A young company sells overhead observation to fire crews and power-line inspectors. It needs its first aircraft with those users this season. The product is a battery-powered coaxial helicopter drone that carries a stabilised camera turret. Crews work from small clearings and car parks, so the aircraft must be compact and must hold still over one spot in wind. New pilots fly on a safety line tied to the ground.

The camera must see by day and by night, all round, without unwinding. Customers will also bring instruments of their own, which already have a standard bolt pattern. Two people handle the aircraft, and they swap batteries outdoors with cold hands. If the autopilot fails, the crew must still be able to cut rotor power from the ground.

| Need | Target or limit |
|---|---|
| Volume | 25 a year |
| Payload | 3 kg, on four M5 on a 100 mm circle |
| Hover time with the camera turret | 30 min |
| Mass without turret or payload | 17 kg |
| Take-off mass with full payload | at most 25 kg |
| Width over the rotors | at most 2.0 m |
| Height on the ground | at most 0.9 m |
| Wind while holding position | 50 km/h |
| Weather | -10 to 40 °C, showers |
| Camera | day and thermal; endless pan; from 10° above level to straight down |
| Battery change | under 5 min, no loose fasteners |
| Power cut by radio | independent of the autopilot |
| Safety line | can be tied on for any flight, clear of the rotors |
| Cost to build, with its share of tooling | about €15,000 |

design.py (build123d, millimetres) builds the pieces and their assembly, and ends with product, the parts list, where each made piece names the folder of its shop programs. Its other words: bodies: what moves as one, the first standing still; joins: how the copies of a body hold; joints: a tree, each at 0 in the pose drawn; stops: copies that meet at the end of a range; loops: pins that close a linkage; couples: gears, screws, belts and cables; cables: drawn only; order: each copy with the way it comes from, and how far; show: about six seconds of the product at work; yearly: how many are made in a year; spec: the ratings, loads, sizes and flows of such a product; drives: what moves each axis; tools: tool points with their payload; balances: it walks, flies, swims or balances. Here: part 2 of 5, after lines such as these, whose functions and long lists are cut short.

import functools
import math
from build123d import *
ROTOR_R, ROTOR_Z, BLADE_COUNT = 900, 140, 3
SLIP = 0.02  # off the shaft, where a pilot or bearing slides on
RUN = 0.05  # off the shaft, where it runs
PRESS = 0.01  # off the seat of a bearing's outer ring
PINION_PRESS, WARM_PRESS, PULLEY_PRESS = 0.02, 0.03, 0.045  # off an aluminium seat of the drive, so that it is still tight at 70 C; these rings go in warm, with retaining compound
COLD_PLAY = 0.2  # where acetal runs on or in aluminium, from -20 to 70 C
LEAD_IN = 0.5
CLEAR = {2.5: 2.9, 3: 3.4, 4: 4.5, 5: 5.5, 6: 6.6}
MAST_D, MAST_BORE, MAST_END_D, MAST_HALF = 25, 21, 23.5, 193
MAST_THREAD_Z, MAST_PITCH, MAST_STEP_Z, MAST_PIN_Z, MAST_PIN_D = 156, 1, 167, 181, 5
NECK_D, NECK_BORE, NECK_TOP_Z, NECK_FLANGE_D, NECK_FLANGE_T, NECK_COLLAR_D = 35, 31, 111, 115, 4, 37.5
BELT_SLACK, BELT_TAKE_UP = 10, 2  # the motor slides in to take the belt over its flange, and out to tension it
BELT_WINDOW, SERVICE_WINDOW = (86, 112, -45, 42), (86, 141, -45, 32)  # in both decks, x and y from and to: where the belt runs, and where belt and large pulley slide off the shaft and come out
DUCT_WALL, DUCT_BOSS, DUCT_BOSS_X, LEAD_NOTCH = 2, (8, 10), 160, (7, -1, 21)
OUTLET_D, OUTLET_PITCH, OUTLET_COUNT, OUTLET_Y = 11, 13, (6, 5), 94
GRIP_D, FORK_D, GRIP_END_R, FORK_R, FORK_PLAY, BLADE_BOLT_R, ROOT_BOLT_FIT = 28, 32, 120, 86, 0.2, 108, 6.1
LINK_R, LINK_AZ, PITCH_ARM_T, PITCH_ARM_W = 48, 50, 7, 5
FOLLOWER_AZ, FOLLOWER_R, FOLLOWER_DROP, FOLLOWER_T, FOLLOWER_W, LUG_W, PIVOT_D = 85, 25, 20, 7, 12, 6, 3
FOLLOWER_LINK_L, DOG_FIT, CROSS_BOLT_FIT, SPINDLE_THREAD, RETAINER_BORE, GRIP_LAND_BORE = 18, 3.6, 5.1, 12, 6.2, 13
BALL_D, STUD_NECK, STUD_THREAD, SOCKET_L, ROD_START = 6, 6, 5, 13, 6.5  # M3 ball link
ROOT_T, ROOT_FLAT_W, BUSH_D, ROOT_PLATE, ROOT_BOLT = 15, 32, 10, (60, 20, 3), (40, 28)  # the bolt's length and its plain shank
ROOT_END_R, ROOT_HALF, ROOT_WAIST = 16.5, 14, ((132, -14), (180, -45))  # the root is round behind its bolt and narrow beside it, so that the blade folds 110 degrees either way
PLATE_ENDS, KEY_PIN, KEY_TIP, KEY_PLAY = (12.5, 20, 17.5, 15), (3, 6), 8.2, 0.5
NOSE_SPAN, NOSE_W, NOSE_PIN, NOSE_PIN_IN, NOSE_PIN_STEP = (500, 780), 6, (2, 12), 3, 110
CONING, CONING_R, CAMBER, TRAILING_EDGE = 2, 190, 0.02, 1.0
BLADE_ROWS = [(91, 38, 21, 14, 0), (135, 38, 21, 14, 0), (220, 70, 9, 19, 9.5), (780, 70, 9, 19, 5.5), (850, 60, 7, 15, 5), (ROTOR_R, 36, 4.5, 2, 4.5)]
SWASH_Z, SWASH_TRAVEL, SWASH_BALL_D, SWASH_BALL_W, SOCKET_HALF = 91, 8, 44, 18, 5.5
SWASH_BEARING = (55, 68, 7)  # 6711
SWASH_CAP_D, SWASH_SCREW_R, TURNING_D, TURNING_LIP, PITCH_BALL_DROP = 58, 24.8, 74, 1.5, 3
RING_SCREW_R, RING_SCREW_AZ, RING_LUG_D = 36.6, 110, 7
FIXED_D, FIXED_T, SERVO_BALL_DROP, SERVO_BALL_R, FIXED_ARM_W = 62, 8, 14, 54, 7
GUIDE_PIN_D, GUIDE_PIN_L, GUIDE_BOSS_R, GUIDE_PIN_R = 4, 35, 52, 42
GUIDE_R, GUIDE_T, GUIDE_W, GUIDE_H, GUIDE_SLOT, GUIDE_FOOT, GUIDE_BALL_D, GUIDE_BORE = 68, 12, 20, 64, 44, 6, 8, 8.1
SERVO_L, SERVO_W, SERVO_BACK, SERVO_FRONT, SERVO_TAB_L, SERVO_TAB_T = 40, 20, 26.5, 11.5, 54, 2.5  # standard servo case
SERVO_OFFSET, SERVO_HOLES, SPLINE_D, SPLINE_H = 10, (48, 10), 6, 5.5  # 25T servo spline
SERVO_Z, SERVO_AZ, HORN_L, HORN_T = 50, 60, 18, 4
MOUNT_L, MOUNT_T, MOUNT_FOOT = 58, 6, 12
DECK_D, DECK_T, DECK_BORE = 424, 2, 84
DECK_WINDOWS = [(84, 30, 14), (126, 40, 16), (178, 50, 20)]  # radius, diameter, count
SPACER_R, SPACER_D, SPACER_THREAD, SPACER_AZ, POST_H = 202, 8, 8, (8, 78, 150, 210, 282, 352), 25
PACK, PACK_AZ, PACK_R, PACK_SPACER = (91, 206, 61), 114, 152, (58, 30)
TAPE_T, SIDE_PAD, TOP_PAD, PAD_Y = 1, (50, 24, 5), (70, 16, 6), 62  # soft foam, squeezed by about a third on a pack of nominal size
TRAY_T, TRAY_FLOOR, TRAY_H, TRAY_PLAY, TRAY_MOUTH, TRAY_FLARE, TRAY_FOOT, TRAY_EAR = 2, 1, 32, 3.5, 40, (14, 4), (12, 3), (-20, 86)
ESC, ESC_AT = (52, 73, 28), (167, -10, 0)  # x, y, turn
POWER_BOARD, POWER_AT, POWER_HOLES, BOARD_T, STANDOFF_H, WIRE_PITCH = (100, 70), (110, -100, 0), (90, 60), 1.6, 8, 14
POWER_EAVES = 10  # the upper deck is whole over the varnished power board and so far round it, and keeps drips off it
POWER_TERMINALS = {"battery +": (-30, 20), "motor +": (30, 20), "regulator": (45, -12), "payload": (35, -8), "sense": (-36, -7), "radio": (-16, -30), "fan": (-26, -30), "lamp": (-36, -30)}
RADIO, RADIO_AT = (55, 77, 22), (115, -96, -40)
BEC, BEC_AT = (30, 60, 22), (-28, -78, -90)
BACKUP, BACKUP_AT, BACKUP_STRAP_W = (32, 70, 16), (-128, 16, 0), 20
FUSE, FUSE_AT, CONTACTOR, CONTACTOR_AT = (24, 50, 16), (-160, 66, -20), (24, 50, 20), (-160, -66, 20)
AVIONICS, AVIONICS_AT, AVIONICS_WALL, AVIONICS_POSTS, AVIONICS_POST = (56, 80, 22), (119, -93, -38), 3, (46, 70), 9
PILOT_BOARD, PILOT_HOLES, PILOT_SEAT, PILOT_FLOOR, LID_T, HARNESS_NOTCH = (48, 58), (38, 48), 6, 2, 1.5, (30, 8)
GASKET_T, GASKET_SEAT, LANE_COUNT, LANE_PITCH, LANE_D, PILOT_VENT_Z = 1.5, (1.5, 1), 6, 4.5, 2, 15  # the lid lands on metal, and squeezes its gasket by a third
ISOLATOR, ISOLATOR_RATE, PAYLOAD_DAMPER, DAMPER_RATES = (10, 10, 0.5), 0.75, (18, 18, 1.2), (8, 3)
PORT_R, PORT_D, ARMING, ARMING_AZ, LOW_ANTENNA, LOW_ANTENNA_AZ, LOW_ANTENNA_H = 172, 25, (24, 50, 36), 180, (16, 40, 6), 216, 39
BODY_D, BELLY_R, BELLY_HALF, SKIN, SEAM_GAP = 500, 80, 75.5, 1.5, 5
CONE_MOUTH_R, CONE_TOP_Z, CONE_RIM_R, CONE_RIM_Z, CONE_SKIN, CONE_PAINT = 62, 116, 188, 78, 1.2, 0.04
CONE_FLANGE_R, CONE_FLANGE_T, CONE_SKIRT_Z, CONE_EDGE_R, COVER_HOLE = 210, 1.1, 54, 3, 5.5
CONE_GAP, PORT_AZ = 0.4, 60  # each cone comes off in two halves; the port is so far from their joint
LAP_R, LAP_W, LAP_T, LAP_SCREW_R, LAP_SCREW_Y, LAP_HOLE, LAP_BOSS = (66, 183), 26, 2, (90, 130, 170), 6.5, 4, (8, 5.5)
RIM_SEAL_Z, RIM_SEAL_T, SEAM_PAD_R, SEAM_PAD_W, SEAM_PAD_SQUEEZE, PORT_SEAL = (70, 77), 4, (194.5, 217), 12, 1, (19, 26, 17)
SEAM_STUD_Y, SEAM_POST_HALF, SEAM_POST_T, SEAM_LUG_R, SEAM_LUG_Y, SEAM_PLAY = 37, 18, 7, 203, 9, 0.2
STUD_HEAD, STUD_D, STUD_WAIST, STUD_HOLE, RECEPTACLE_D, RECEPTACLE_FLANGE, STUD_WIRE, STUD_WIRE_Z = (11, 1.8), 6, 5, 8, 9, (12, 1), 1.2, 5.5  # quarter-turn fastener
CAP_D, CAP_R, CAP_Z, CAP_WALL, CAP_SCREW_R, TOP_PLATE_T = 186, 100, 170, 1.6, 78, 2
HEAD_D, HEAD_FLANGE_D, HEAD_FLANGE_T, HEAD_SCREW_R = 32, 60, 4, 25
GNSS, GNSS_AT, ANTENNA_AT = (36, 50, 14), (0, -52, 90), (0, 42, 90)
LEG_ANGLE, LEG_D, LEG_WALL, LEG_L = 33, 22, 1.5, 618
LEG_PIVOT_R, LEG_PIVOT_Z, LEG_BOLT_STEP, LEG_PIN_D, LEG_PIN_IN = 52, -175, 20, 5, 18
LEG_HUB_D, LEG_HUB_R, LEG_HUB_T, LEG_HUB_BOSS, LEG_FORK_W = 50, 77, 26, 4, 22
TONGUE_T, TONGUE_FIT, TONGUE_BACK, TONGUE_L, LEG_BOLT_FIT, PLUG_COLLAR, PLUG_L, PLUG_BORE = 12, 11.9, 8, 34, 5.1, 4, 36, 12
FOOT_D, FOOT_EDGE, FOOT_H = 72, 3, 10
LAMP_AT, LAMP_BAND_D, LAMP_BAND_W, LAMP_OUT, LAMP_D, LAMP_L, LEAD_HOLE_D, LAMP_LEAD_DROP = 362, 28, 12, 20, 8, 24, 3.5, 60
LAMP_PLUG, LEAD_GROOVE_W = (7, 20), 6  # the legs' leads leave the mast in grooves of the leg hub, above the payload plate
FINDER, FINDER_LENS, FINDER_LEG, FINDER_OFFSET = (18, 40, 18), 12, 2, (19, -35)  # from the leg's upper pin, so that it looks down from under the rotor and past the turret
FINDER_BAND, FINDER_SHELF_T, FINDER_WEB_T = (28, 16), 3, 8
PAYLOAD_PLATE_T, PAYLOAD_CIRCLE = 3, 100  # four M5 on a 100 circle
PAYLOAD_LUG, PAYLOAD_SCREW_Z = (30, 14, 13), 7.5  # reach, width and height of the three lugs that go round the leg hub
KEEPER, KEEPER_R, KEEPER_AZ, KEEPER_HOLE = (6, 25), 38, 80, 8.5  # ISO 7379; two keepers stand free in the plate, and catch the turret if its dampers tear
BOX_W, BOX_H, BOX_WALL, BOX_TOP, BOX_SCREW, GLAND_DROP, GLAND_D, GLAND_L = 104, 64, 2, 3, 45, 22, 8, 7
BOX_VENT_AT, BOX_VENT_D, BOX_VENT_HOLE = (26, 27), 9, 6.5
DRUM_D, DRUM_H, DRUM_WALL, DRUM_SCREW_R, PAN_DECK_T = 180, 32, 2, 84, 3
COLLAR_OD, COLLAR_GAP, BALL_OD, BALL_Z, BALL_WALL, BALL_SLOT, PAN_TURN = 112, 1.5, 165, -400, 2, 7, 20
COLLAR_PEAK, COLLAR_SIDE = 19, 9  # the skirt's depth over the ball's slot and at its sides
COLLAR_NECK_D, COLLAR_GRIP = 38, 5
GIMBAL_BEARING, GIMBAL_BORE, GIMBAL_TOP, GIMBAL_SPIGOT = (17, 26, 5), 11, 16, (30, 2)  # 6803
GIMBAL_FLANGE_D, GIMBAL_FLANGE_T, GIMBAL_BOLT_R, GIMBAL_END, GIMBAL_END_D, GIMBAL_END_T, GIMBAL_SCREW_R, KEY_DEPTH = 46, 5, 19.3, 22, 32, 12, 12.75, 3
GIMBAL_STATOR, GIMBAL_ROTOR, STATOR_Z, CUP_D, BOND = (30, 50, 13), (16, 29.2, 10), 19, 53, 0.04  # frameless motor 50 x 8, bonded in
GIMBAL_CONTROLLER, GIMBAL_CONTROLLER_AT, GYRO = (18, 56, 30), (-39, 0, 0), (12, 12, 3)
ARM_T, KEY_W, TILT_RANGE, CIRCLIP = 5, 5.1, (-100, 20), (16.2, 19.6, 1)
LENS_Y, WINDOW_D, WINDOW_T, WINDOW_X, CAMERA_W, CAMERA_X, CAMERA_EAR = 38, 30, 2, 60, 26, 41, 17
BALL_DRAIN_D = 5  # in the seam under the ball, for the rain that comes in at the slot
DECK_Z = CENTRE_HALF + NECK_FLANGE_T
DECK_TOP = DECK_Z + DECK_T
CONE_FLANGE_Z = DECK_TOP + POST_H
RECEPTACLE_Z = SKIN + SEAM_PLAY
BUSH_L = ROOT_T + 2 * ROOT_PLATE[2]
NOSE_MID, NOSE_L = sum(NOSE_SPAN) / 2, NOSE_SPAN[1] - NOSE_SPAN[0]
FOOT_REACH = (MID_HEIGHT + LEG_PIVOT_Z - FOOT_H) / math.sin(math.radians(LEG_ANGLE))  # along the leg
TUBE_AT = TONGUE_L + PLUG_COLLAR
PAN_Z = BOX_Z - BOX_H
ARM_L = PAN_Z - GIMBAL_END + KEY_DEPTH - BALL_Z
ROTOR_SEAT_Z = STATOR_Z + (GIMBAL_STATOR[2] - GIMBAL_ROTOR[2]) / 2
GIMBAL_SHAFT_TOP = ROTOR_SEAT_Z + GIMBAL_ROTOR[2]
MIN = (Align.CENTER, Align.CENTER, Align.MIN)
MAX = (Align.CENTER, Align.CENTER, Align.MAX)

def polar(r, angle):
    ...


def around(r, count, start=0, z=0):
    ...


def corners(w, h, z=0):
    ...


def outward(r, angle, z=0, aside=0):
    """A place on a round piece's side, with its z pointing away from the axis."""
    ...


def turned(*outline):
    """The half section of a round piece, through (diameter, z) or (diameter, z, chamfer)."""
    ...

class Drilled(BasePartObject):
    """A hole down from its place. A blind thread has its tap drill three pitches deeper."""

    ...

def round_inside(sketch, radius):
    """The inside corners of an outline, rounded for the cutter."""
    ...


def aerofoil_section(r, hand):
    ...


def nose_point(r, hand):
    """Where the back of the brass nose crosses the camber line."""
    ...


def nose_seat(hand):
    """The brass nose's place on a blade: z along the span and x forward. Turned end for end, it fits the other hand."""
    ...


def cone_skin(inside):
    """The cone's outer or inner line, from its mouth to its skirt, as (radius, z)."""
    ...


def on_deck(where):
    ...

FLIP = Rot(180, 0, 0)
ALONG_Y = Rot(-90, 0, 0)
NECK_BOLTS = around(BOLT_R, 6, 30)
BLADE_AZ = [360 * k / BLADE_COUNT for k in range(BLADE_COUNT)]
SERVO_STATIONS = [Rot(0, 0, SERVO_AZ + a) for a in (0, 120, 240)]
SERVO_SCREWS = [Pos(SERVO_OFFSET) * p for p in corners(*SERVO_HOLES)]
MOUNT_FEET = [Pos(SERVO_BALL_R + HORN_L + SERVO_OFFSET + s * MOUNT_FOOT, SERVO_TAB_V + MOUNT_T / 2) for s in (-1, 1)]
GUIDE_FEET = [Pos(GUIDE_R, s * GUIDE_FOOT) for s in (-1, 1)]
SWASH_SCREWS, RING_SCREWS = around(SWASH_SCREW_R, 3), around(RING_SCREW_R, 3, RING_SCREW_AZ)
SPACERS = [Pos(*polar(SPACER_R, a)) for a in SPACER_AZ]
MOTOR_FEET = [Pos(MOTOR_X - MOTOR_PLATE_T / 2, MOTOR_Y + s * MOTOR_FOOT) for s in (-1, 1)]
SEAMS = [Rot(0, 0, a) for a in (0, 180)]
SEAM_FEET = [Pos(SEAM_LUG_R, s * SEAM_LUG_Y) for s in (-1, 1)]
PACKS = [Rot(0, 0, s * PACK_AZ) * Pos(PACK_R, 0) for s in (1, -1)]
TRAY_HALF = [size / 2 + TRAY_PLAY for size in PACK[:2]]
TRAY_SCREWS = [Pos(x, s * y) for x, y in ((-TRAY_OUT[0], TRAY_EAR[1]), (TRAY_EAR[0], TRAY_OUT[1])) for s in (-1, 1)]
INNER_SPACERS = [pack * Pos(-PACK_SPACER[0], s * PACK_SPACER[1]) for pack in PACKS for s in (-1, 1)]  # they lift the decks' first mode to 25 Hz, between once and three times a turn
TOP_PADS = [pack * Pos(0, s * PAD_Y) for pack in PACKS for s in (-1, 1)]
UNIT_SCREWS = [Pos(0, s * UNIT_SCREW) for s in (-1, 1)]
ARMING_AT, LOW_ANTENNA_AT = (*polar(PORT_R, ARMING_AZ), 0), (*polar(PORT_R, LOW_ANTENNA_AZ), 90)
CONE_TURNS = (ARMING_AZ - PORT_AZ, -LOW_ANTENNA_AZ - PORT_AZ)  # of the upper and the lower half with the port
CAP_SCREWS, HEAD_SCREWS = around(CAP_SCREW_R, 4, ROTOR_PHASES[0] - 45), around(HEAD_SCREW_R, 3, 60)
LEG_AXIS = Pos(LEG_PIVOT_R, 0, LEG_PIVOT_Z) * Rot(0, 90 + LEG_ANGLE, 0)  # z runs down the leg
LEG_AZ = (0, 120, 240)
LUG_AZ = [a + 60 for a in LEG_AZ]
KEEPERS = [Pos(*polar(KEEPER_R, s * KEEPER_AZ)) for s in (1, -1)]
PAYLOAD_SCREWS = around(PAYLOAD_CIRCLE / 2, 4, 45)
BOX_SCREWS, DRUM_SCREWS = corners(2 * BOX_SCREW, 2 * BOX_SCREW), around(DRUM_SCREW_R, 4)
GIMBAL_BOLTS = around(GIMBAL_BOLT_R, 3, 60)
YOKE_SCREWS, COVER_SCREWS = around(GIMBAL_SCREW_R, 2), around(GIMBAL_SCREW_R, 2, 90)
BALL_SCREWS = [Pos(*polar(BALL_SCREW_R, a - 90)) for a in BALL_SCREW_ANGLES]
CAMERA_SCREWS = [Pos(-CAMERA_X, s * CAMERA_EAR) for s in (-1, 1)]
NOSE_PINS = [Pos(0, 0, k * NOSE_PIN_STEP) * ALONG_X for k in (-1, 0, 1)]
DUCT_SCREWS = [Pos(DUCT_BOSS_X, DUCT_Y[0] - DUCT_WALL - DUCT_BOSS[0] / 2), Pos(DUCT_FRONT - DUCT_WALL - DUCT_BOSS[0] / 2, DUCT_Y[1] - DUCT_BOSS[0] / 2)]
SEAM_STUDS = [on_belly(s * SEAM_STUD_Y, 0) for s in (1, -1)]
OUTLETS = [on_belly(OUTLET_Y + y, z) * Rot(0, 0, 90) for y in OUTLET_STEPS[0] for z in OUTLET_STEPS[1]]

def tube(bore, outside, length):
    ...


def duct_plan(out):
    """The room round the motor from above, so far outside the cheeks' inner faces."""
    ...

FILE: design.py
def make_follower_arm():
    reach = LINK_R - FOLLOWER_R
    with BuildPart() as arm:
        with BuildSketch():
            with Locations((reach / 2, 0)):
                SlotCenterToCenter(reach, FOLLOWER_T)
        extrude(amount=FOLLOWER_W / 2, both=True)
        with Locations((0, 0), (reach, 0)):
            Box(2 * FOLLOWER_T + 1, 2 * FOLLOWER_T, LUG_W, mode=Mode.SUBTRACT)
            Hole((PIVOT_D + RUN) / 2)
    return arm.part


def make_follower_link():
    with BuildPart() as link:
        with BuildSketch():
            Circle(FOLLOWER_T / 2)
            Rectangle(FOLLOWER_LINK_L, FOLLOWER_T, align=(Align.MIN, Align.CENTER))
        extrude(amount=LUG_W / 2 - 0.05, both=True)
        Hole(PIVOT_D / 2)
        with Locations(outward(FOLLOWER_LINK_L, 0)):
            Drilled(3, 7.5, blind_thread=True)
    return link.part


@functools.cache
def carved_blade(hand):
    """x is the radius, the nose is on +y."""
    first, stations = BLADE_ROWS[0][0], 38
    with BuildPart() as wing:
        loft([aerofoil_section(first + (ROTOR_R - first) * k / stations, hand) for k in range(stations + 1)])
        with Locations(*[side * Pos(0, 0, ROOT_T / 2) for side in (Pos(), FLIP)]):
            Box(2 * CONING_R, ROOT_FLAT_W, ROOT_T, align=MIN, mode=Mode.SUBTRACT)
        with Locations((BLADE_BOLT_R, 0)):
            Hole(BUSH_D / 2)
    return wing.part


def nose_notch():
    """The scarfed rebate for the brass nose, seen from above, with room for glue at its ends."""
    back, half, reach = nose_point(NOSE_MID, 1).Y, NOSE_L / 2 + 1, 2 * NOSE_W
    return [(NOSE_MID - half - reach, back + reach), (NOSE_MID - half, back), (NOSE_MID + half, back), (NOSE_MID + half + reach, back + reach)]


def root_waste():
    """What is trimmed off the root, seen from above."""
    (waist, out), behind = ROOT_WAIST, BLADE_BOLT_R - 2 * ROOT_END_R
    with BuildSketch() as waste:
        Polygon((behind, out[1]), out, waist, (BLADE_BOLT_R, -ROOT_HALF), (BLADE_BOLT_R, 2 * ROOT_HALF), (behind, 2 * ROOT_HALF), align=None)
        fillet(waste.vertices().sort_by_distance((*waist, 0))[0], 10)
        with BuildSketch(mode=Mode.SUBTRACT):
            with Locations((BLADE_BOLT_R, 0)):
                Circle(ROOT_END_R)
            with Locations((BLADE_BOLT_R, -ROOT_HALF)):
                Rectangle(2 * ROOT_END_R, ROOT_END_R, align=(Align.CENTER, Align.MAX), mode=Mode.SUBTRACT)
    return waste.sketch


def blade(hand):
    with BuildPart() as wing:
        add(carved_blade(hand))
        with BuildSketch():
            Polygon(*nose_notch(), align=None)
        extrude(amount=BLADE_ROWS[2][1], both=True, mode=Mode.SUBTRACT)
        extrude(root_waste(), ROOT_T, both=True, mode=Mode.SUBTRACT)
        with Locations(*[nose_seat(hand) * p for p in NOSE_PINS]):
            Drilled(NOSE_PIN[0] + 0.1, NOSE_PIN[1] - NOSE_PIN_IN + 1)
    return wing.part


def make_upper_blade():
    return blade(1)


def make_lower_blade():
    return blade(-1)


def make_blade_nose():
    """Balance weight and erosion strip in one. The three blades of a rotor are matched to 0.5 g by dimples drilled in its back"""
    with BuildPart() as nose:
        with BuildSketch():
            add(Plane(nose_point(NOSE_MID, 1), x_dir=(0, 1, 0), z_dir=(1, 0, 0)).to_local_coords(aerofoil_section(NOSE_MID, 1)))
            Rectangle(2 * NOSE_W, 4 * NOSE_W, align=(Align.MIN, Align.CENTER), mode=Mode.INTERSECT)
        extrude(amount=NOSE_L, both=True)
        for s in (1, -1):
            split(bisect_by=Plane((0, 0, s * NOSE_L / 2), z_dir=(1, 0, -s)))
        with Locations(*[p * FLIP for p in NOSE_PINS]):
            Drilled(NOSE_PIN[0] + 0.1, NOSE_PIN_IN)
    return nose.part


def root_plate(end):
    """Bonded to each side of the root, it takes the fork's clamp, and spreads the bolt's pull into the wood."""
    length, width, thick = ROOT_PLATE
    root, taper, tip = BLADE_BOLT_R - end, GRIP_END_R + 6, BLADE_BOLT_R - ROOT_END_R + length
    with BuildPart() as plate:
        with BuildSketch() as plan:
            Polygon((root, 0), (root, -width / 2), (taper, -width / 2), (tip, -width / 4), (tip, 0), align=None)
            mirror(about=Plane.XZ)
            fillet([v for v in plan.vertices() if abs(v.Y) > 1 and v.X >= taper], 3)
            fillet([v for v in plan.vertices() if abs(v.Y) > 1 and v.X < BLADE_BOLT_R], width / 2 - 1)
            with Locations((BLADE_BOLT_R, 0)):
                Circle(BUSH_D / 2, mode=Mode.SUBTRACT)
        extrude(amount=thick)
    return plate.part


def make_upper_outer_root_plate():
    return root_plate(PLATE_ENDS[0])


def make_upper_inner_root_plate():
    return root_plate(PLATE_ENDS[1])


def make_lower_outer_root_plate():
    return root_plate(PLATE_ENDS[2])


def make_lower_inner_root_plate():
    return root_plate(PLATE_ENDS[3])


def make_blade_bush():
    return tube(ROOT_BOLT_FIT, BUSH_D - RUN, BUSH_L)


# ---------------------------------------------------------------- swashplate
def make_swash_ball():
    with BuildPart() as ball:
        Sphere((SWASH_BALL_D - COLD_PLAY) / 2)
        Box(SWASH_BALL_D, SWASH_BALL_D, SWASH_BALL_W, mode=Mode.INTERSECT)
        Hole(NECK_D / 2)
        chamfer(ball.edges().filter_by(GeomType.CIRCLE).filter_by(lambda e: abs(e.radius - NECK_D / 2) < 0.01), 0.3)
    return ball.part


SOCKET_MOUTH = 2 * math.sqrt((SWASH_BALL_D / 2) ** 2 - SOCKET_HALF**2)


def make_fixed_ring():
    bottom, seat = -SERVO_BALL_DROP - FIXED_T / 2, SWASH_BEARING[0]
    with BuildPart() as ring:
        with BuildSketch(Plane.XY.offset(bottom)) as plan:
            Circle(FIXED_D / 2)
            with Locations(*[station * Pos(0, STUD_NECK) for station in SERVO_STATIONS]):
                Rectangle(SERVO_BALL_R + 4, FIXED_ARM_W, align=(Align.MIN, Align.MIN))
            Rectangle(GUIDE_BOSS_R, FIXED_T, align=(Align.MIN, Align.CENTER))
            round_inside(plan.sketch_local, 4.5)
        extrude(amount=FIXED_T)
        revolve(turned((0, bottom), (SWASH_CAP_D, bottom), (SWASH_CAP_D, -SWASH_BEARING[2]), (seat, -SWASH_BEARING[2]), (seat, 0, LEAD_IN), (0, 0)), Axis.Z)
        revolve(turned((0, bottom), (SOCKET_MOUTH + 5, bottom), (SOCKET_MOUTH, -SOCKET_HALF), (0, -SOCKET_HALF)), Axis.Z, mode=Mode.SUBTRACT)
        Sphere(SWASH_BALL_D / 2, mode=Mode.SUBTRACT)
        with Locations(*SWASH_SCREWS):
            Drilled(2.5, 5.5, blind_thread=True)
        with Locations(*[station * Pos(SERVO_BALL_R, STUD_NECK + FIXED_ARM_W, -SERVO_BALL_DROP) * ALONG_Y for station in SERVO_STATIONS]):
            Drilled(3, FIXED_ARM_W)
        with Locations(outward(GUIDE_BOSS_R, 0, -SERVO_BALL_DROP)):
            Drilled(GUIDE_PIN_D, GUIDE_BOSS_R - GUIDE_PIN_R + 1)
    return ring.part


def make_socket_ring():
    with BuildPart() as ring:
        revolve(turned((0, 0), (SWASH_CAP_D, 0), (SWASH_CAP_D, SOCKET_HALF, LEAD_IN), (0, SOCKET_HALF)), Axis.Z)
        Sphere(SWASH_BALL_D / 2, mode=Mode.SUBTRACT)
        with Locations(*SWASH_SCREWS):
            Hole(CLEAR[2.5] / 2)
    return ring.part


TURNING_STUDS = [LINK_AZ + a for a in BLADE_AZ] + [FOLLOWER_AZ]


def make_turning_ring():
    seat, lip, width = SWASH_BEARING[1] - WARM_PRESS, SWASH_BEARING[1] - 3, SWASH_BEARING[2]
    with BuildPart() as ring:
        with BuildSketch(Plane.XY.offset(-width)) as plan:
            Circle(TURNING_D / 2)
            with Locations(*[Rot(0, 0, a) for a in TURNING_STUDS]):
                Rectangle(LINK_R - STUD_NECK, 8, align=(Align.MIN, Align.CENTER))
            with Locations(*RING_SCREWS):
                Circle(RING_LUG_D / 2)
            round_inside(plan.sketch_local, 3.2)
        extrude(amount=width + TURNING_LIP)
        revolve(turned((0, -width), (seat + 1, -width), (seat, LEAD_IN - width), (seat, 0), (lip, 0), (lip, TURNING_LIP), (0, TURNING_LIP)), Axis.Z, mode=Mode.SUBTRACT)
        with Locations(*[outward(LINK_R - STUD_NECK, a, -PITCH_BALL_DROP) for a in TURNING_STUDS]):
            Drilled(3, 9)
        with Locations(*RING_SCREWS):  # their flanges hold the bearing against the lip
            Hole(1.5)
    return ring.part


def make_guide():
    """x runs up from the deck."""
    with BuildPart() as guide:
        with BuildSketch():
            Polygon((0, -GUIDE_W / 2), (GUIDE_H, -7), (GUIDE_H, 7), (0, GUIDE_W / 2), align=None)
            with Locations((GUIDE_H, 0)):
                SlotOverall(2 * GUIDE_SLOT, GUIDE_PIN_D + 1, mode=Mode.SUBTRACT)
        extrude(amount=GUIDE_T / 2, both=True)
        with Locations(outward(GUIDE_H, 0)):
            Drilled(GUIDE_BORE, GUIDE_SLOT + 3)
        with Locations(*[outward(0, 180, 0, s * GUIDE_FOOT) for s in (-1, 1)]):
            Drilled(3, 7, blind_thread=True)
    return guide.part


def make_servo_mount():
    """Round the servo's axis, with the deck toward -y."""
    drop = SERVO_Z - DECK_TOP
    with BuildPart() as mount:
        with BuildSketch():
            with Locations((SERVO_OFFSET, -drop)):
                Rectangle(MOUNT_L, drop + SERVO_W / 2, align=(Align.CENTER, Align.MIN))
            with Locations((SERVO_OFFSET, SERVO_W / 2)):
                RectangleRounded(SERVO_L + 0.6, 2 * SERVO_W + 0.6, 2.1, mode=Mode.SUBTRACT)
        extrude(amount=-MOUNT_T)
        with Locations(*SERVO_SCREWS):
            Hole(1.5)
        with Locations(*[Pos(SERVO_OFFSET + s * MOUNT_FOOT, -drop, -MOUNT_T / 2) * Rot(90, 0, 0) for s in (-1, 1)]):
            Drilled(3, drop)
    return mount.part


# ---------------------------------------------------------------- decks and body
def belt_window():
    with BuildSketch() as window:
        for x0, x1, y0, y1 in (BELT_WINDOW, SERVICE_WINDOW):
            with Locations((x0, y0)):
                Rectangle(x1 - x0, y1 - y0, align=(Align.MIN, Align.MIN))
        fillet(window.vertices(), 4)
    return window.sketch


def deck(side, holes, windows=(), whole=()):
    """side is 1 for the upper deck and -1 for the lower; holes are (places, diameter), seen from above; whole is where it has no lightening holes."""
    own = Pos() if side > 0 else FLIP
    holes = [*holes, (NECK_BOLTS + SPACERS + INNER_SPACERS, CLEAR[4]), ([seam * p for seam in SEAMS for p in SEAM_FEET] + DUCT_SCREWS, CLEAR[3]),
             ([own * station * p for station in SERVO_STATIONS for p in MOUNT_FEET] + GUIDE_FEET, CLEAR[3])]
    windows = [*windows, belt_window(),
               *[foot * Pos(0, (BELT_TAKE_UP - BELT_SLACK) / 2) * SlotCenterToCenter(BELT_TAKE_UP + BELT_SLACK, CLEAR[4], rotation=90) for foot in MOTOR_FEET]]
    whole = [*whole, Polygon(*duct_plan(DUCT_WALL), align=None)]
    with BuildPart() as plate:
        with BuildSketch():
            Circle(DECK_D / 2)
            Circle(DECK_BORE / 2, mode=Mode.SUBTRACT)
            add(windows, mode=Mode.SUBTRACT)
            for places, d in holes:
                with Locations(*[tuple(p.position)[:2] for p in places]):
                    Circle(d / 2, mode=Mode.SUBTRACT)
            for r, d, count in DECK_WINDOWS:  # each lightening hole as large as the fixings round it allow
                for spot in around(r, count, 180 / count):
                    room = min([(spot.position - p.position).length - 7 for places, _ in holes for p in places] + [w.distance_to(spot.position) - 5 for w in windows]
                               + [w.distance_to(spot.position) - 1 for w in whole])
                    if room >= 6:
                        with Locations(spot):
                            Circle(min(d / 2, math.floor(room)), mode=Mode.SUBTRACT)
        extrude(amount=DECK_T)
    return plate.part


def unit_screws(*units):
    return [on_deck(unit) * p for unit in units for p in UNIT_SCREWS]


ISOLATORS = [on_deck(AVIONICS_AT) * p for p in corners(*AVIONICS_POSTS)]
STANDOFFS = [on_deck(POWER_AT) * p for p in corners(*POWER_HOLES)]
TRAY_NUTS = [pack * p for pack in PACKS for p in TRAY_SCREWS]


def make_upper_deck():
    slots = [on_deck(BACKUP_AT) * Pos(s * (BACKUP[0] / 2 + 1), 0) * SlotCenterToCenter(BACKUP_STRAP_W, 3, rotation=90) for s in (-1, 1)]
    roof = on_deck(POWER_AT) * Rectangle(*[size + 2 * POWER_EAVES for size in POWER_BOARD])
    return deck(1, [(unit_screws(ARMING_AT, BEC_AT, FUSE_AT, CONTACTOR_AT) + ISOLATORS, CLEAR[3])], slots, [roof, *[p * Rectangle(TOP_PAD[0] / 2, TOP_PAD[1] / 2) for p in TOP_PADS]])


def make_lower_deck():
    return deck(-1, [(unit_screws(ESC_AT, RADIO_AT), CLEAR[3]), (STANDOFFS + unit_screws(LOW_ANTENNA_AT) + TRAY_NUTS, 4.2)])


def make_deck_spacer():
    with BuildPart() as spacer:
        revolve(turned((0, -DECK_Z), (SPACER_D, -DECK_Z, 0.3), (SPACER_D, DECK_Z, 0.3), (0, DECK_Z)), Axis.Z)
        with Locations(Pos(0, 0, DECK_Z), FLIP * Pos(0, 0, DECK_Z)):
            Drilled(4, SPACER_THREAD, blind_thread=True)
    return spacer.part


def tray_line(out):
    """The tray's wall from one lip round to the other, so far outside its inner face."""
    w, l = (half + out for half in TRAY_HALF)
    half = [(TRAY_MOUTH, l + TRAY_FLARE[1]), (TRAY_MOUTH - TRAY_FLARE[0], l), (-w, l)]
    return half + [(x, -y) for x, y in half[::-1]]


def make_battery_tray():
    """Its floor keeps the pack off the deck's metal. The mast lies toward -x; the pack slides in from +x, between flared lips."""
    with BuildPart() as tray:
        with BuildSketch():
            with Locations(*TRAY_SCREWS):
                RectangleRounded(TRAY_FOOT[0] + 2, TRAY_FOOT[0] + 2, 1)
                Circle(CLEAR[3] / 2, mode=Mode.SUBTRACT)
        extrude(amount=TRAY_FOOT[1])
        with BuildSketch():
            Polygon(*tray_line(TRAY_T), align=None)
            RectangleRounded(*PACK[:2], 4)
        extrude(amount=TRAY_FLOOR)
        with BuildSketch():
            Polygon(*tray_line(TRAY_T), *tray_line(0)[::-1], align=None)
        extrude(amount=TRAY_H)
    return tray.part


def avionics_room(out=0):
    """The inside of the box from above, so much larger all round."""
    w, l = (size - 2 * (AVIONICS_WALL - out) for size in AVIONICS[:2])
    with BuildSketch() as room:
        Rectangle(w, l)
        with Locations(*corners(*[size + 2 * out + AVIONICS_POST for size in AVIONICS_POSTS])):
            RectangleRounded(2 * AVIONICS_POST, 2 * AVIONICS_POST, 1, mode=Mode.SUBTRACT)
        fillet([v for v in room.vertices() if abs(v.X) > w / 2 - 0.1 or abs(v.Y) > l / 2 - 0.1], 3.2)
    return room.sketch


PILOT_VENT = outward(AVIONICS[0] / 2, 0, PILOT_VENT_Z)
CABLE_SEALS = [seam * Pos(0, AVIONICS[1] / 2, AVIONICS[2]) for seam in SEAMS]
LANES = [(k - (LANE_COUNT - 1) / 2) * LANE_PITCH for k in range(LANE_COUNT)]


def make_avionics_box():
    w, l, h = AVIONICS
    with BuildPart() as box:
        with BuildSketch():
            RectangleRounded(w, l, 5)
        extrude(amount=h)
        extrude(Pos(0, 0, PILOT_SEAT) * avionics_room(), h, mode=Mode.SUBTRACT)
        extrude(Pos(0, 0, h - GASKET_SEAT[1]) * avionics_room(GASKET_SEAT[0]), h, mode=Mode.SUBTRACT)
        with BuildSketch(Plane.XY.offset(PILOT_FLOOR)):
            RectangleRounded(PILOT_HOLES[0] - 8, l - 2 * AVIONICS_WALL, 3.2)
            RectangleRounded(w - 2 * AVIONICS_WALL, PILOT_HOLES[1] - 8, 3.2)
        extrude(amount=h, mode=Mode.SUBTRACT)
        with Locations((0, 0, h)):
            Box(HARNESS_NOTCH[0], l, HARNESS_NOTCH[1], align=MAX, mode=Mode.SUBTRACT)
        with Locations(*corners(*PILOT_HOLES)):
            Hole(1.5)
        with Locations(*corners(*AVIONICS_POSTS, h), *[p * FLIP for p in corners(*AVIONICS_POSTS)]):
            Drilled(3, 6, blind_thread=True)
        with Locations(PILOT_VENT):  # the barometer breathes here
            Drilled(BOX_VENT_HOLE, AVIONICS_WALL + 1)
    return box.part


def make_avionics_gasket():
    with BuildPart() as gasket:
        extrude(avionics_room(GASKET_SEAT[0] - 0.2), GASKET_T)
    return gasket.part


def make_avionics_lid():
    with BuildPart() as lid:
        with BuildSketch():
            RectangleRounded(*AVIONICS[:2], 5)
            with Locations(*corners(*AVIONICS_POSTS)):
                Circle(CLEAR[3] / 2, mode=Mode.SUBTRACT)
        extrude(amount=LID_T)
    return lid.part


def board(size, holes, wires=()):
    with BuildPart() as card:
        with BuildSketch():
            Rectangle(*size)
            with Locations(*corners(*holes)):
                Circle(1.6, mode=Mode.SUBTRACT)
            for x, y in wires:
                with Locations((x, y), (x, y - WIRE_PITCH)):
                    Circle(2.2, mode=Mode.SUBTRACT)
        extrude(amount=BOARD_T)
    return card.part


def make_power_board():
    return board(POWER_BOARD, POWER_HOLES, [POWER_TERMINALS["battery +"], POWER_TERMINALS["motor +"]])


def make_autopilot_board():
    return board(PILOT_BOARD, PILOT_HOLES)


def on_slope(r, inside=False):
    """A place on the cone's outer or inner face, with its z along the normal."""
    (r0, z0), (r1, z1) = cone_skin(0)[1:3]
    slope = math.atan2(z0 - z1, r1 - r0)
    return Pos(r, 0, z0 - (r - r0) * math.tan(slope)) * Rot(0, math.degrees(slope), 0) * Pos(0, 0, -CONE_SKIN * inside)


def lap_screws(side, inside=False):
    return [Rot(0, 0, side * math.degrees(math.asin(LAP_SCREW_Y / r))) * on_slope(r, inside) for r in LAP_SCREW_R]


CONE_PORT = Pos(*polar(PORT_R, PORT_AZ))
LAP_SCREWS = lap_screws(1) + [SEAMS[1] * p for p in lap_screws(-1)]


def cone_half(port):
    """The half toward +y, with one set of screw holes for the upper side and one for the lower."""
    angles = [(a - turn - 180 * (not port)) % 360 for turn in CONE_TURNS for a in SPACER_AZ]
    with BuildPart() as cone:
        with BuildSketch(Plane.XZ) as wall:
            Polygon(*cone_skin(0), *cone_skin(1)[::-1], align=None)
            for inside in (0, 1):
                fillet([wall.vertices().sort_by_distance((*cone_skin(inside)[k], 0))[0] for k in (2, 4)], CONE_EDGE_R + CONE_SKIN * (1 - inside))
        revolve(axis=Axis.Z, revolution_arc=180)
        split(bisect_by=Plane((0, CONE_GAP / 2, 0), z_dir=(0, 1, 0)))
        with Locations(*[polar(SPACER_R, a) for a in angles if a < 180]):
            Hole(COVER_HOLE / 2)
        if port:
            with Locations(CONE_PORT):
                Hole(PORT_D / 2)
            with Locations(*LAP_SCREWS):
                Drilled(LAP_HOLE, 2 * CONE_SKIN)
    return cone.part


def make_ported_cone_half():
    return cone_half(True)


def make_plain_cone_half():
    return cone_half(False)


def make_cone_strap():
    """It has bosses on both sides, so that it fits either joint."""
    top = [on_slope(r, inside=True) for r in LAP_R]
    with BuildPart() as strap:
        with BuildSketch(Plane.XZ.rotated((0, 0, -30))):
            Polygon(*[(p.position.X, p.position.Z) for p in (*top, *[p * Pos(0, 0, -LAP_T) for p in top[::-1]])], align=None)
        revolve(axis=Axis.Z, revolution_arc=60)
        Box(BODY_D, LAP_W, BODY_D, mode=Mode.INTERSECT)
        with Locations(*[p * Pos(0, 0, -LAP_BOSS[1]) for side in (1, -1) for p in lap_screws(side, inside=True)]):
            Cylinder(LAP_BOSS[0] / 2, LAP_BOSS[1] - LAP_T / 2, align=MIN)
        with Locations(*lap_screws(1, inside=True), *lap_screws(-1, inside=True)):
            Drilled(4, LAP_BOSS[1])
    return strap.part


def belly_band(outer, inner, half):
    with BuildSketch(Plane.XZ) as band:
        with BuildLine():
            arcs = [Spline(*[Vector(BODY_D / 2 - BELLY_R, 0) + polar(r, math.degrees(math.asin(half / r)) * k / 6) for k in range(-6, 7)]) for r in (outer, inner)]
            for end in (0, 1):
                Line(arcs[0] @ end, arcs[1] @ end)
        make_face()
    return band.sketch


BELLY_HOLES = [seam * stud for seam, stud in zip(SEAMS, SEAM_STUDS)]


def belly_shell(outlets):
    with BuildPart() as shell:
        revolve(belly_band(BELLY_R, BELLY_R - SKIN, BELLY_HALF), Axis.Z, 180)
        split(bisect_by=Plane((0, SEAM_GAP / 2, 0), z_dir=(0, 1, 0)))
        with Locations(*BELLY_HOLES):
            Drilled(STUD_HOLE, 2 * SKIN)
        if outlets:
            with Locations(*OUTLETS):
                Drilled(OUTLET_D, 2 * SKIN)
    return shell.part


def make_belly_shell():
    return belly_shell(False)


def make_vented_belly_shell():
    return belly_shell(True)

def make_seam_post():
    skin, spread = BELLY_R - SKIN, math.degrees(math.asin(2 * (SEAM_STUD_Y + RECEPTACLE_D) / BODY_D))
    with BuildPart() as post:
        revolve(Rot(0, 0, -spread) * belly_band(skin, skin - SEAM_POST_T, SEAM_POST_HALF), Axis.Z, 2 * spread)
        revolve(Rot(0, 0, -4) * belly_band(skin - 0.2, skin - 5, CONE_FLANGE_Z), Axis.Z, 8)
        extrude(belly_band(BELLY_R - 0.3, skin - 2, CONE_FLANGE_Z), SEAM_GAP / 2 - SEAM_PLAY, both=True)  # the rib closes the seam, and the shells' edges butt on it
        with Locations(*[side * Pos(SEAM_LUG_R - 7, 0, DECK_Z) for side in (Pos(), FLIP)]):
            Box(BODY_D / 2 - SEAM_LUG_R - 3, 2 * SEAM_LUG_Y + 10, 9, align=(Align.MIN, Align.CENTER, Align.MAX))
        with Locations(*[side * Pos(0, 0, DECK_Z) * p for side in (Pos(), FLIP) for p in SEAM_FEET]):
            Drilled(2.4, 9)
        with Locations(*[p * Pos(0, 0, -SKIN) for p in SEAM_STUDS]):
            Drilled(RECEPTACLE_D, SEAM_POST_T + 1)
        with Locations(*[p * Pos(0, 0, RECEPTACLE_FLANGE[1] - RECEPTACLE_Z - SEAM_POST_T) for p in SEAM_STUDS]):
            Cylinder(RECEPTACLE_FLANGE[0] / 2 + 0.3, SEAM_POST_T, align=MAX, mode=Mode.SUBTRACT)
    return post.part


def make_seam_pad():
    """It lies on the upper cone's flange, and closes the belly's seam above the post. x is the radius and y the height."""
    floor, centre, r = CONE_FLANGE_Z + CONE_FLANGE_T, BODY_D / 2 - BELLY_R, BELLY_R - SKIN + SEAM_PAD_SQUEEZE
    with BuildPart() as pad:
        with BuildSketch():
            with Locations((SEAM_PAD_R[0], floor)):
                Rectangle(SEAM_PAD_R[1] - SEAM_PAD_R[0], BELLY_R, align=(Align.MIN, Align.MIN))
            with Locations((centre, 0)):
                Circle(r, mode=Mode.INTERSECT)
        extrude(amount=SEAM_PAD_W)
    return pad.part


def make_mast_head():
    top = MAST_HALF - CAP_Z
    with BuildPart() as head:
        revolve(turned((MAST_END_D, 0, LEAD_IN), (HEAD_FLANGE_D, 0), (HEAD_FLANGE_D, HEAD_FLANGE_T, LEAD_IN), (HEAD_D, HEAD_FLANGE_T), (HEAD_D, top, LEAD_IN), (MAST_END_D, top)), Axis.Z)
        with Locations(*HEAD_SCREWS):
            Hole(1.5)
        with Locations(outward(HEAD_D / 2, 0, MAST_PIN_Z - CAP_Z)):
            Drilled(MAST_PIN_D, HEAD_D)
    return head.part


def make_top_plate():
    with BuildPart() as plate:
        with BuildSketch():
            Circle(CAP_D / 2)
            Circle(MAST_END_D / 2 + 0.5, mode=Mode.SUBTRACT)
            with Locations(*CAP_SCREWS, *HEAD_SCREWS, *unit_screws(GNSS_AT, ANTENNA_AT)):
                Circle(CLEAR[3] / 2, mode=Mode.SUBTRACT)
        extrude(amount=TOP_PLATE_T)
    return plate.part


def make_cap():
    sunk = math.sqrt(CAP_R**2 - (CAP_D / 2 - 1) ** 2)
    with BuildPart() as cap:
        with Locations((0, 0, -sunk)):
            Sphere(CAP_R)
            Sphere(CAP_R - CAP_WALL, mode=Mode.SUBTRACT)
        split(bisect_by=Plane.XY)
        for place in CAP_SCREWS:
            with BuildPart(mode=Mode.PRIVATE) as boss:
                with Locations(place):
                    Cylinder(4.5, CAP_R, align=MIN)
                with Locations((0, 0, -sunk)):
                    Sphere(CAP_R - CAP_WALL / 2, mode=Mode.INTERSECT)
            add(boss.part)
        with Locations(*[p * FLIP for p in CAP_SCREWS]):
            Drilled(2.4, 10)
    return cap.part


# ---------------------------------------------------------------- landing gear
LEG_BOLTS = [Pos(0, LEG_FORK_W / 2, s) * ALONG_Y for s in (0, LEG_BOLT_STEP)]


def across(at):
    """A cross hole's place on the leg's side."""
    return Pos(0, LEG_D / 2, at) * ALONG_Y


def make_leg_hub():
    """Its top face is z = 0."""
    with BuildPart() as hub:
        with BuildSketch() as plan:
            Circle(LEG_HUB_D / 2)
            with PolarLocations(LEG_HUB_R / 2, 3):
                Rectangle(LEG_HUB_R, LEG_FORK_W)
            round_inside(plan.sketch_local, 6)
            with PolarLocations(LEG_HUB_R, 3):
                SlotOverall(2 * (LEG_HUB_R - LEG_HUB_D / 2 - 5), TONGUE_T, mode=Mode.SUBTRACT)
        extrude(amount=-LEG_HUB_T)
        Cylinder(LEG_HUB_D / 2, LEG_HUB_T + LEG_HUB_BOSS, align=MAX)
        CounterSinkHole(MAST_END_D / 2, MAST_END_D / 2 + LEAD_IN, counter_sink_angle=90)
        with Locations(*[outward(LEG_HUB_D / 2, a, PAYLOAD_SCREW_Z - LEG_HUB_T - LEG_HUB_BOSS) for a in LUG_AZ]):
            Drilled(4, 8.5, blind_thread=True)
        with Locations(*[Rot(0, 0, a) * Pos(0, 0, MAST_STEP_Z) * LEG_AXIS * p for a in LEG_AZ for p in LEG_BOLTS]):
            Drilled(LEG_BOLT_FIT, LEG_FORK_W)
        with Locations(*[Rot(0, 0, a) * Pos(0, 0, -LEG_HUB_T) for a in LEG_AZ]):
            Box(LEG_HUB_D, LEAD_GROOVE_W, LEG_HUB_BOSS, align=(Align.MIN, Align.CENTER, Align.MAX), mode=Mode.SUBTRACT)
        with Locations(outward(LEG_HUB_D / 2, 180, MAST_STEP_Z - MAST_PIN_Z)):
            Drilled(MAST_PIN_D, LEG_HUB_D + 8)
    return hub.part


def make_leg_plug():
    spigot, end = LEG_D - 2 * LEG_WALL - 0.15, TUBE_AT + PLUG_L
    with BuildPart() as plug:
        revolve(turned((0, -TONGUE_BACK), (LEG_D, -TONGUE_BACK, 3), (LEG_D, TUBE_AT), (spigot, TUBE_AT), (spigot, end, 1), (PLUG_BORE, end), (PLUG_BORE, TUBE_AT + 4), (0, TUBE_AT + 4)), Axis.Z)
        with Locations(*[Rot(0, 0, a) * Pos(0, TONGUE_FIT / 2, TONGUE_L) for a in (0, 180)]):
            Box(LEG_D, LEG_D, end, align=(Align.CENTER, Align.MIN, Align.MAX), mode=Mode.SUBTRACT)
        with Locations(*LEG_BOLTS):
            Drilled(LEG_BOLT_FIT, LEG_FORK_W)
        with Locations(across(TUBE_AT + LEG_PIN_IN)):
            Drilled(LEG_PIN_D, LEG_D)
    return plug.part


LEAD_HOLES = (PLUG_L + 8, LAMP_AT + LAMP_LEAD_DROP)


def make_leg():
    with BuildPart() as leg:
        Cylinder(LEG_D / 2, LEG_L, align=MIN)
        Hole(LEG_D / 2 - LEG_WALL)
        with Locations(across(LEG_PIN_IN), across(LEG_L - LEG_PIN_IN)):
            Drilled(LEG_PIN_D, LEG_D)
        with Locations(*[outward(LEG_D / 2, 270, z) for z in LEAD_HOLES]):  # drains and the lamp's lead, where bending strains the tube least
            Drilled(LEAD_HOLE_D, LEG_D / 2)
    return leg.part


def make_foot():
    stub = FOOT_REACH - TUBE_AT - LEG_L
    up_the_leg = Pos(0, 0, FOOT_H) * Rot(0, LEG_ANGLE - 90, 0)
    with BuildPart() as foot:
        revolve(turned((0, 0), (FOOT_D, 0, 1), (FOOT_D, FOOT_EDGE), (FOOT_D - 14, FOOT_EDGE + 3), (LEG_D + 4, FOOT_H + 2), (0, FOOT_H + 3)), Axis.Z)
        with Locations(up_the_leg):
            Cylinder(LEG_D / 2, stub, align=MIN)
            Cylinder(LEG_D / 2 - LEG_WALL - 0.15, stub + PLUG_L, align=MIN)
        with Locations(up_the_leg * across(stub + LEG_PIN_IN)):
            Drilled(LEG_PIN_D + 0.4, LEG_D)
    return foot.part


LAMP_SEAT = Pos(0, -LAMP_OUT, LAMP_BAND_W / 2) * Rot(0, -90, 0)


def make_lamp_band():
    with BuildPart() as band:
        Cylinder(LAMP_BAND_D / 2, LAMP_BAND_W, align=MIN)
        with Locations((0, -LAMP_OUT / 2, LAMP_BAND_W / 2)):
            Box(5, LAMP_OUT, LAMP_D)
        with Locations(LAMP_SEAT):
            Cylinder(LAMP_BAND_W / 2, 5)
            Cylinder(LAMP_D / 2 + 0.15, 5, mode=Mode.SUBTRACT)
        Hole(LEG_D / 2 + 0.15)
    return band.part


FINDER_SEAT = Pos(FINDER_OFFSET[0], 0, FINDER_OFFSET[1])


def make_finder_bracket():
    """Upright, round the middle of the leg's upper pin, which holds it and sets it plumb."""
    (d, width), (out, drop), along_leg = FINDER_BAND, FINDER_OFFSET, Rot(0, 90 + LEG_ANGLE, 0)
    with BuildPart() as bracket:
        with Locations(along_leg):
            Cylinder(d / 2, width)
        with BuildSketch(Plane.XZ):
            heel = (along_leg * Pos(d / 2 - 1, 0, -width / 2)).position
            Polygon((heel.X, heel.Z), (out - FINDER[0] / 2, drop), (out + FINDER[0] / 2, drop), (out + FINDER[0] / 2, drop + FINDER_SHELF_T), (0, 0), align=None)
        extrude(amount=FINDER_WEB_T / 2, both=True)
        with BuildSketch(FINDER_SEAT):
            RectangleRounded(*FINDER[:2], 3)
            with Locations(*UNIT_SCREWS):
                Circle(CLEAR[3] / 2, mode=Mode.SUBTRACT)
        extrude(amount=FINDER_SHELF_T)
        with Locations(along_leg):
            Cylinder(LEG_D / 2 + 0.1, LEG_L, mode=Mode.SUBTRACT)
        with Locations(Pos(0, d / 2) * ALONG_Y):
            Drilled(LEG_PIN_D, d)
    return bracket.part


# ---------------------------------------------------------------- camera turret
def make_payload_plate():
    """A payload is bolted to it on the bench. It then goes up round the leg hub, and three level screws between the legs hold it."""
    reach, width, high = PAYLOAD_LUG
    with BuildPart() as plate:
        with BuildSketch():
            side = PAYLOAD_CIRCLE / math.sqrt(2) + PAYLOAD_DAMPER[0]
            RectangleRounded(side, side, PAYLOAD_DAMPER[0] / 2)
            Circle(MAST_BORE / 2, mode=Mode.SUBTRACT)
            with Locations(*PAYLOAD_SCREWS):
                Circle(CLEAR[5] / 2, mode=Mode.SUBTRACT)
            with Locations(*KEEPERS):
                Circle(KEEPER_HOLE / 2, mode=Mode.SUBTRACT)
        extrude(amount=PAYLOAD_PLATE_T)
        with BuildSketch(Plane.XY.offset(PAYLOAD_PLATE_T)):
            with PolarLocations(reach / 2, len(LUG_AZ), LUG_AZ[0]):
                Rectangle(reach, width)
            Circle((LEG_HUB_D + 0.1) / 2, mode=Mode.SUBTRACT)
        extrude(amount=high)
        with Locations((0, 0, PAYLOAD_PLATE_T + high)):
            Cone(LEG_HUB_D / 2 + 0.05, LEG_HUB_D / 2 + 0.05 + LEAD_IN, LEAD_IN, align=MAX, mode=Mode.SUBTRACT)
        with Locations(*LUG_SCREWS):
            Drilled(CLEAR[4], reach / 2)
    return plate.part


LUG_SCREWS = [outward(PAYLOAD_LUG[0], a, PAYLOAD_PLATE_T + PAYLOAD_SCREW_Z) for a in LUG_AZ]
GLAND_SEAT = Pos(0, BOX_W / 2, BOX_H - GLAND_DROP) * ALONG_Y
BOX_VENT_SEAT = Pos(BOX_VENT_AT[0], BOX_W / 2, BOX_VENT_AT[1]) * ALONG_Y


def make_payload_box():
    with BuildPart() as box:
        with BuildSketch():
            RectangleRounded(BOX_W, BOX_W, 3)
        extrude(amount=BOX_H)
        Box(BOX_W - 2 * BOX_WALL, BOX_W - 2 * BOX_WALL, BOX_H - BOX_TOP, align=MIN, mode=Mode.SUBTRACT)
        with Locations(*BOX_SCREWS):
            Box(11, 11, BOX_H, align=MIN)
        with Locations(*[Pos(0, 0, BOX_H) * p for p in PAYLOAD_SCREWS]):
            Cylinder(7, 10, align=MAX)
            Drilled(6, 10)
        with Locations(*[Pos(0, 0, BOX_H) * p for p in BOX_SCREWS]):
            CounterBoreHole(CLEAR[3] / 2, 3.3, BOX_H - 5)
        for places, d in ((KEEPERS, 5.2), (UNIT_SCREWS, CLEAR[3])):
            with Locations(*[Pos(0, 0, BOX_H) * p for p in places]):
                Drilled(d, BOX_TOP)
        with Locations(GLAND_SEAT):
            Drilled(GLAND_D + 0.5, BOX_WALL + 1)
        with Locations(BOX_VENT_SEAT):
            Drilled(BOX_VENT_HOLE, BOX_WALL + 1)
    return box.part


def gimbal_cutouts():
    """The bore and the screw holes that a pan or tilt drive needs in its plate."""
    with BuildSketch() as cuts:
        Circle(GIMBAL_SPIGOT[0] / 2)
        with Locations(*GIMBAL_BOLTS):
            Circle(CLEAR[3] / 2)
    return cuts.sketch


def make_pan_deck():
    """Its top face is z = 0."""
    with BuildPart() as plate:
        with BuildSketch():
            Circle(DRUM_D / 2)
            add(gimbal_cutouts(), mode=Mode.SUBTRACT)
            with Locations(*BOX_SCREWS):
                Circle(1.5, mode=Mode.SUBTRACT)
            with Locations(*DRUM_SCREWS, *unit_screws(GIMBAL_CONTROLLER_AT)):
                Circle(CLEAR[3] / 2, mode=Mode.SUBTRACT)
        extrude(amount=-PAN_DECK_T)
    return plate.part


def make_drum():
    depth, inner = DRUM_H - PAN_DECK_T, DRUM_D - 2 * DRUM_WALL
    with BuildPart() as drum:
        revolve(turned((DRUM_D, 0), (DRUM_D, -depth, 1), (COLLAR_NECK_D + 4, -depth), (COLLAR_NECK_D + 4, DRUM_WALL - depth), (inner, DRUM_WALL - depth), (inner, 0)), Axis.Z)
        with Locations(*DRUM_SCREWS):
            Box(10, 10, depth - 1, align=MAX)
            Drilled(2.4, 10)
    return drum.part


def make_gimbal_housing():
    """Both bearings and the motor's stator sit in this one piece."""
    outside, width = GIMBAL_BEARING[1] - PRESS, GIMBAL_BEARING[2]
    pilot, low, waist = GIMBAL_SPIGOT[0] - RUN, -GIMBAL_SPIGOT[1], GIMBAL_BEARING[1] + 5
    seat, top = GIMBAL_STATOR[1] + BOND, STATOR_Z + GIMBAL_STATOR[2]
    with BuildPart() as housing:
        revolve(turned((outside, low, 0.3), (pilot, low, 0.3), (pilot, 0), (GIMBAL_FLANGE_D, 0), (GIMBAL_FLANGE_D, GIMBAL_FLANGE_T), (waist, GIMBAL_FLANGE_T), (waist, GIMBAL_TOP - 2),
                       (CUP_D, GIMBAL_TOP - 2), (CUP_D, top), (seat, top, 0.3), (seat, STATOR_Z), (seat - 3, STATOR_Z), (seat - 3, GIMBAL_TOP),
                       (outside, GIMBAL_TOP, 0.3), (outside, GIMBAL_TOP - width), (GIMBAL_BEARING[1] - 3, GIMBAL_TOP - width), (GIMBAL_BEARING[1] - 3, low + width), (outside, low + width)), Axis.Z)
        with Locations(*[p * FLIP for p in GIMBAL_BOLTS]):
            Drilled(3, GIMBAL_FLANGE_T)
    return housing.part


def make_gimbal_spacer():
    return tube(GIMBAL_BEARING[0] + 0.2, CIRCLIP[1], GIMBAL_TOP + GIMBAL_SPIGOT[1] - 2 * GIMBAL_BEARING[2])


def make_gimbal_shaft():
    seat, low, groove, rotor = GIMBAL_BEARING[0] - SLIP, -GIMBAL_SPIGOT[1], GIMBAL_TOP + CIRCLIP[2] + 0.1, GIMBAL_ROTOR[0] - BOND
    head = GIMBAL_END_T - GIMBAL_END
    with BuildPart() as shaft:
        revolve(turned((0, -GIMBAL_END), (GIMBAL_END_D, -GIMBAL_END), (GIMBAL_END_D, head), (19.4, head), (19.4, low), (seat, low), (seat, GIMBAL_TOP), (CIRCLIP[0], GIMBAL_TOP), (CIRCLIP[0], groove),
                       (seat, groove), (seat, ROTOR_SEAT_Z, 0.2), (rotor, ROTOR_SEAT_Z), (rotor, GIMBAL_SHAFT_TOP, LEAD_IN), (0, GIMBAL_SHAFT_TOP)), Axis.Z)  # groove for DIN 471 17
        Hole(GIMBAL_BORE / 2)
        with Locations((0, 0, -GIMBAL_END)):
            Box(2 * GIMBAL_END_D, KEY_W, KEY_DEPTH, align=MIN, mode=Mode.SUBTRACT)
        with Locations(*YOKE_SCREWS):
            Hole(CLEAR[3] / 2)
        with Locations(*COVER_SCREWS):
            Hole(1.5)
    return shaft.part


NECK_TOP, NECK_RIM = PAN_Z - GIMBAL_END - BALL_Z, PAN_Z - DRUM_H - COLLAR_GAP - BALL_Z


def make_ball_collar():
    """Round the ball's centre."""
    with BuildPart() as collar:
        revolve(turned((0, NECK_TOP), (COLLAR_NECK_D, NECK_TOP), (COLLAR_NECK_D, NECK_RIM), (COLLAR_OD, NECK_RIM, 1), (COLLAR_OD, NECK_RIM - COLLAR_PEAK), (0, NECK_RIM - COLLAR_PEAK)), Axis.Z)
        with BuildSketch(Plane.YZ):
            side = COLLAR_OD / 2 + 1
            Polygon((side, 0), (side, NECK_RIM - COLLAR_SIDE), (0, NECK_RIM - COLLAR_PEAK), (-side, NECK_RIM - COLLAR_SIDE), (-side, 0), align=None)
        extrude(amount=COLLAR_OD, both=True, mode=Mode.SUBTRACT)
        Sphere(BALL_OD / 2 + COLLAR_GAP, mode=Mode.SUBTRACT)
        with BuildPart(mode=Mode.SUBTRACT):
            revolve(turned((COLLAR_NECK_D + 22, NECK_RIM - 2), (COLLAR_OD - 4, NECK_RIM - 2), (COLLAR_OD - 4, 0), (COLLAR_NECK_D + 22, 0)), Axis.Z)
        with Locations((0, 0, NECK_TOP)):
            Box(GIMBAL_END_D + 0.6, ARM_T + 0.6, 40, mode=Mode.SUBTRACT)
        Hole(GIMBAL_BORE / 2)
        with Locations(*[Pos(0, 0, NECK_RIM - 4) * p * FLIP for p in COVER_SCREWS]):
            CounterBoreHole(CLEAR[3] / 2, 3.3, NECK_TOP - NECK_RIM + 4 - COLLAR_GRIP)
    return collar.part


def make_camera_arm():
    """Round the tilt axis, reaching up toward -y; z = 0 is the face that carries the tilt drive."""
    with BuildPart() as arm:
        with BuildSketch() as plan:
            Circle(GIMBAL_FLANGE_D / 2 + 1)
            Rectangle(GIMBAL_END_D, ARM_L, align=(Align.CENTER, Align.MAX))
            round_inside(plan.sketch_local, 3.2)
            add(gimbal_cutouts(), mode=Mode.SUBTRACT)
            with Locations((0, -ARM_L)):
                SlotOverall(90, GIMBAL_BORE, rotation=90, mode=Mode.SUBTRACT)  # the cable's way
        extrude(amount=-ARM_T)
        with Locations(*[Pos(s * GIMBAL_SCREW_R, -ARM_L, -ARM_T / 2) * Rot(90, 0, 0) for s in (-1, 1)]):
            Drilled(3, 8, blind_thread=True)
    return arm.part


def ball_half(side):
    """Round the ball's centre, with the tilt axis along z, up along -y and the view along -x; side is -1 or 1."""
    r, way = BALL_OD / 2, Pos() if side > 0 else FLIP
    lens = Pos(0, 0, side * LENS_Y) * Rot(0, -90, 0)
    seat = LENS_Y + CAMERA_W / 2
    with BuildPart() as half:
        Sphere(r, rotation=(90, 0, 0))
        with BuildPart(mode=Mode.SUBTRACT):
            Sphere(r - BALL_WALL, rotation=(90, 0, 0))
            with Locations(lens * Pos(0, 0, WINDOW_X - 2)):
                Cylinder(WINDOW_D / 2 + 2, r, align=MIN, mode=Mode.SUBTRACT)
            with Locations(*[p * way for p in BALL_SCREWS]):
                Box(10, 10, 2 * r, mode=Mode.SUBTRACT)
            with Locations(*[p * way * Pos(0, 0, seat) for p in CAMERA_SCREWS]):
                Cylinder(3, r, align=MIN, mode=Mode.SUBTRACT)
            if side < 0:
                with Locations((0, 0, ARM_T / 2 - GIMBAL_END)):
                    Cylinder(GIMBAL_END_D / 2 + 1.5, r, align=MAX, mode=Mode.SUBTRACT)
        split(bisect_by=Plane.XY, keep=Keep.TOP if side > 0 else Keep.BOTTOM)
        with BuildSketch():  # the slot for the arm
            margin = math.degrees(math.asin(GIMBAL_END_D / 2 / (r - BALL_WALL))) + 2
            first, last = -90 - TILT_RANGE[1] - margin, -90 - TILT_RANGE[0] + margin
            Polygon((0, 0), *[polar(2 * r, a) for a in (first, (first + last) / 2, last)], align=None)
        extrude(amount=BALL_SLOT / 2, both=True, mode=Mode.SUBTRACT)
        with Locations(outward(r, 90, 0)):
            Hole(BALL_DRAIN_D / 2, 2 * BALL_WALL)
        with Locations(lens * Pos(0, 0, r)):
            CounterBoreHole(WINDOW_D / 2 - 2.5, WINDOW_D / 2 + 0.3, r - WINDOW_X, depth=r - WINDOW_X + 3)
        with Locations(*[p * way * Pos(0, 0, seat) * FLIP for p in CAMERA_SCREWS]):
            Drilled(1.8, 7)
        if side > 0:
            with Locations(*[p * Pos(0, 0, r) for p in BALL_SCREWS]):
                CounterBoreHole(CLEAR[3] / 2, 3.2, r - 4)
        else:
            end = ARM_T / 2 - GIMBAL_END
            with Locations(*BALL_SCREWS):
                Drilled(2.4, 10)
            with Locations((0, 0, end)):
                Box(GIMBAL_END_D - 2, ARM_T - 0.2, KEY_DEPTH - 0.4, align=MIN)
            with Locations((0, 0, end + KEY_DEPTH)):
                Drilled(GIMBAL_BORE, 24)
            with Locations(outward(GIMBAL_END_D / 2 + 2, 180, end - 15)):
                Drilled(GIMBAL_BORE - 1, GIMBAL_END_D / 2 + 2)
            with Locations(*[p * FLIP * Pos(0, 0, r) for p in COVER_SCREWS]):
                CounterBoreHole(CLEAR[3] / 2, 3.2, r + end - COLLAR_GRIP)
    return half.part


def make_driven_ball_half():
    return ball_half(-1)


def make_closing_ball_half():
    return ball_half(1)


# ---------------------------------------------------------------- bought parts
def make_cap_screw(d, length):
    head = {2.5: 4.5, 3: 5.5, 4: 7, 5: 8.5, 6: 10}[d]
    with BuildPart() as screw:
        revolve(turned((0, -length), (d, -length, 0.11 * d), (d, 0), (head, 0), (head, d, 0.09 * d), (0, d)), Axis.Z)
        with BuildSketch(Plane.XY.offset(d)):
            RegularPolygon(0.4 * d, 6, major_radius=False)
        extrude(amount=-0.55 * d, mode=Mode.SUBTRACT)
    return screw.part
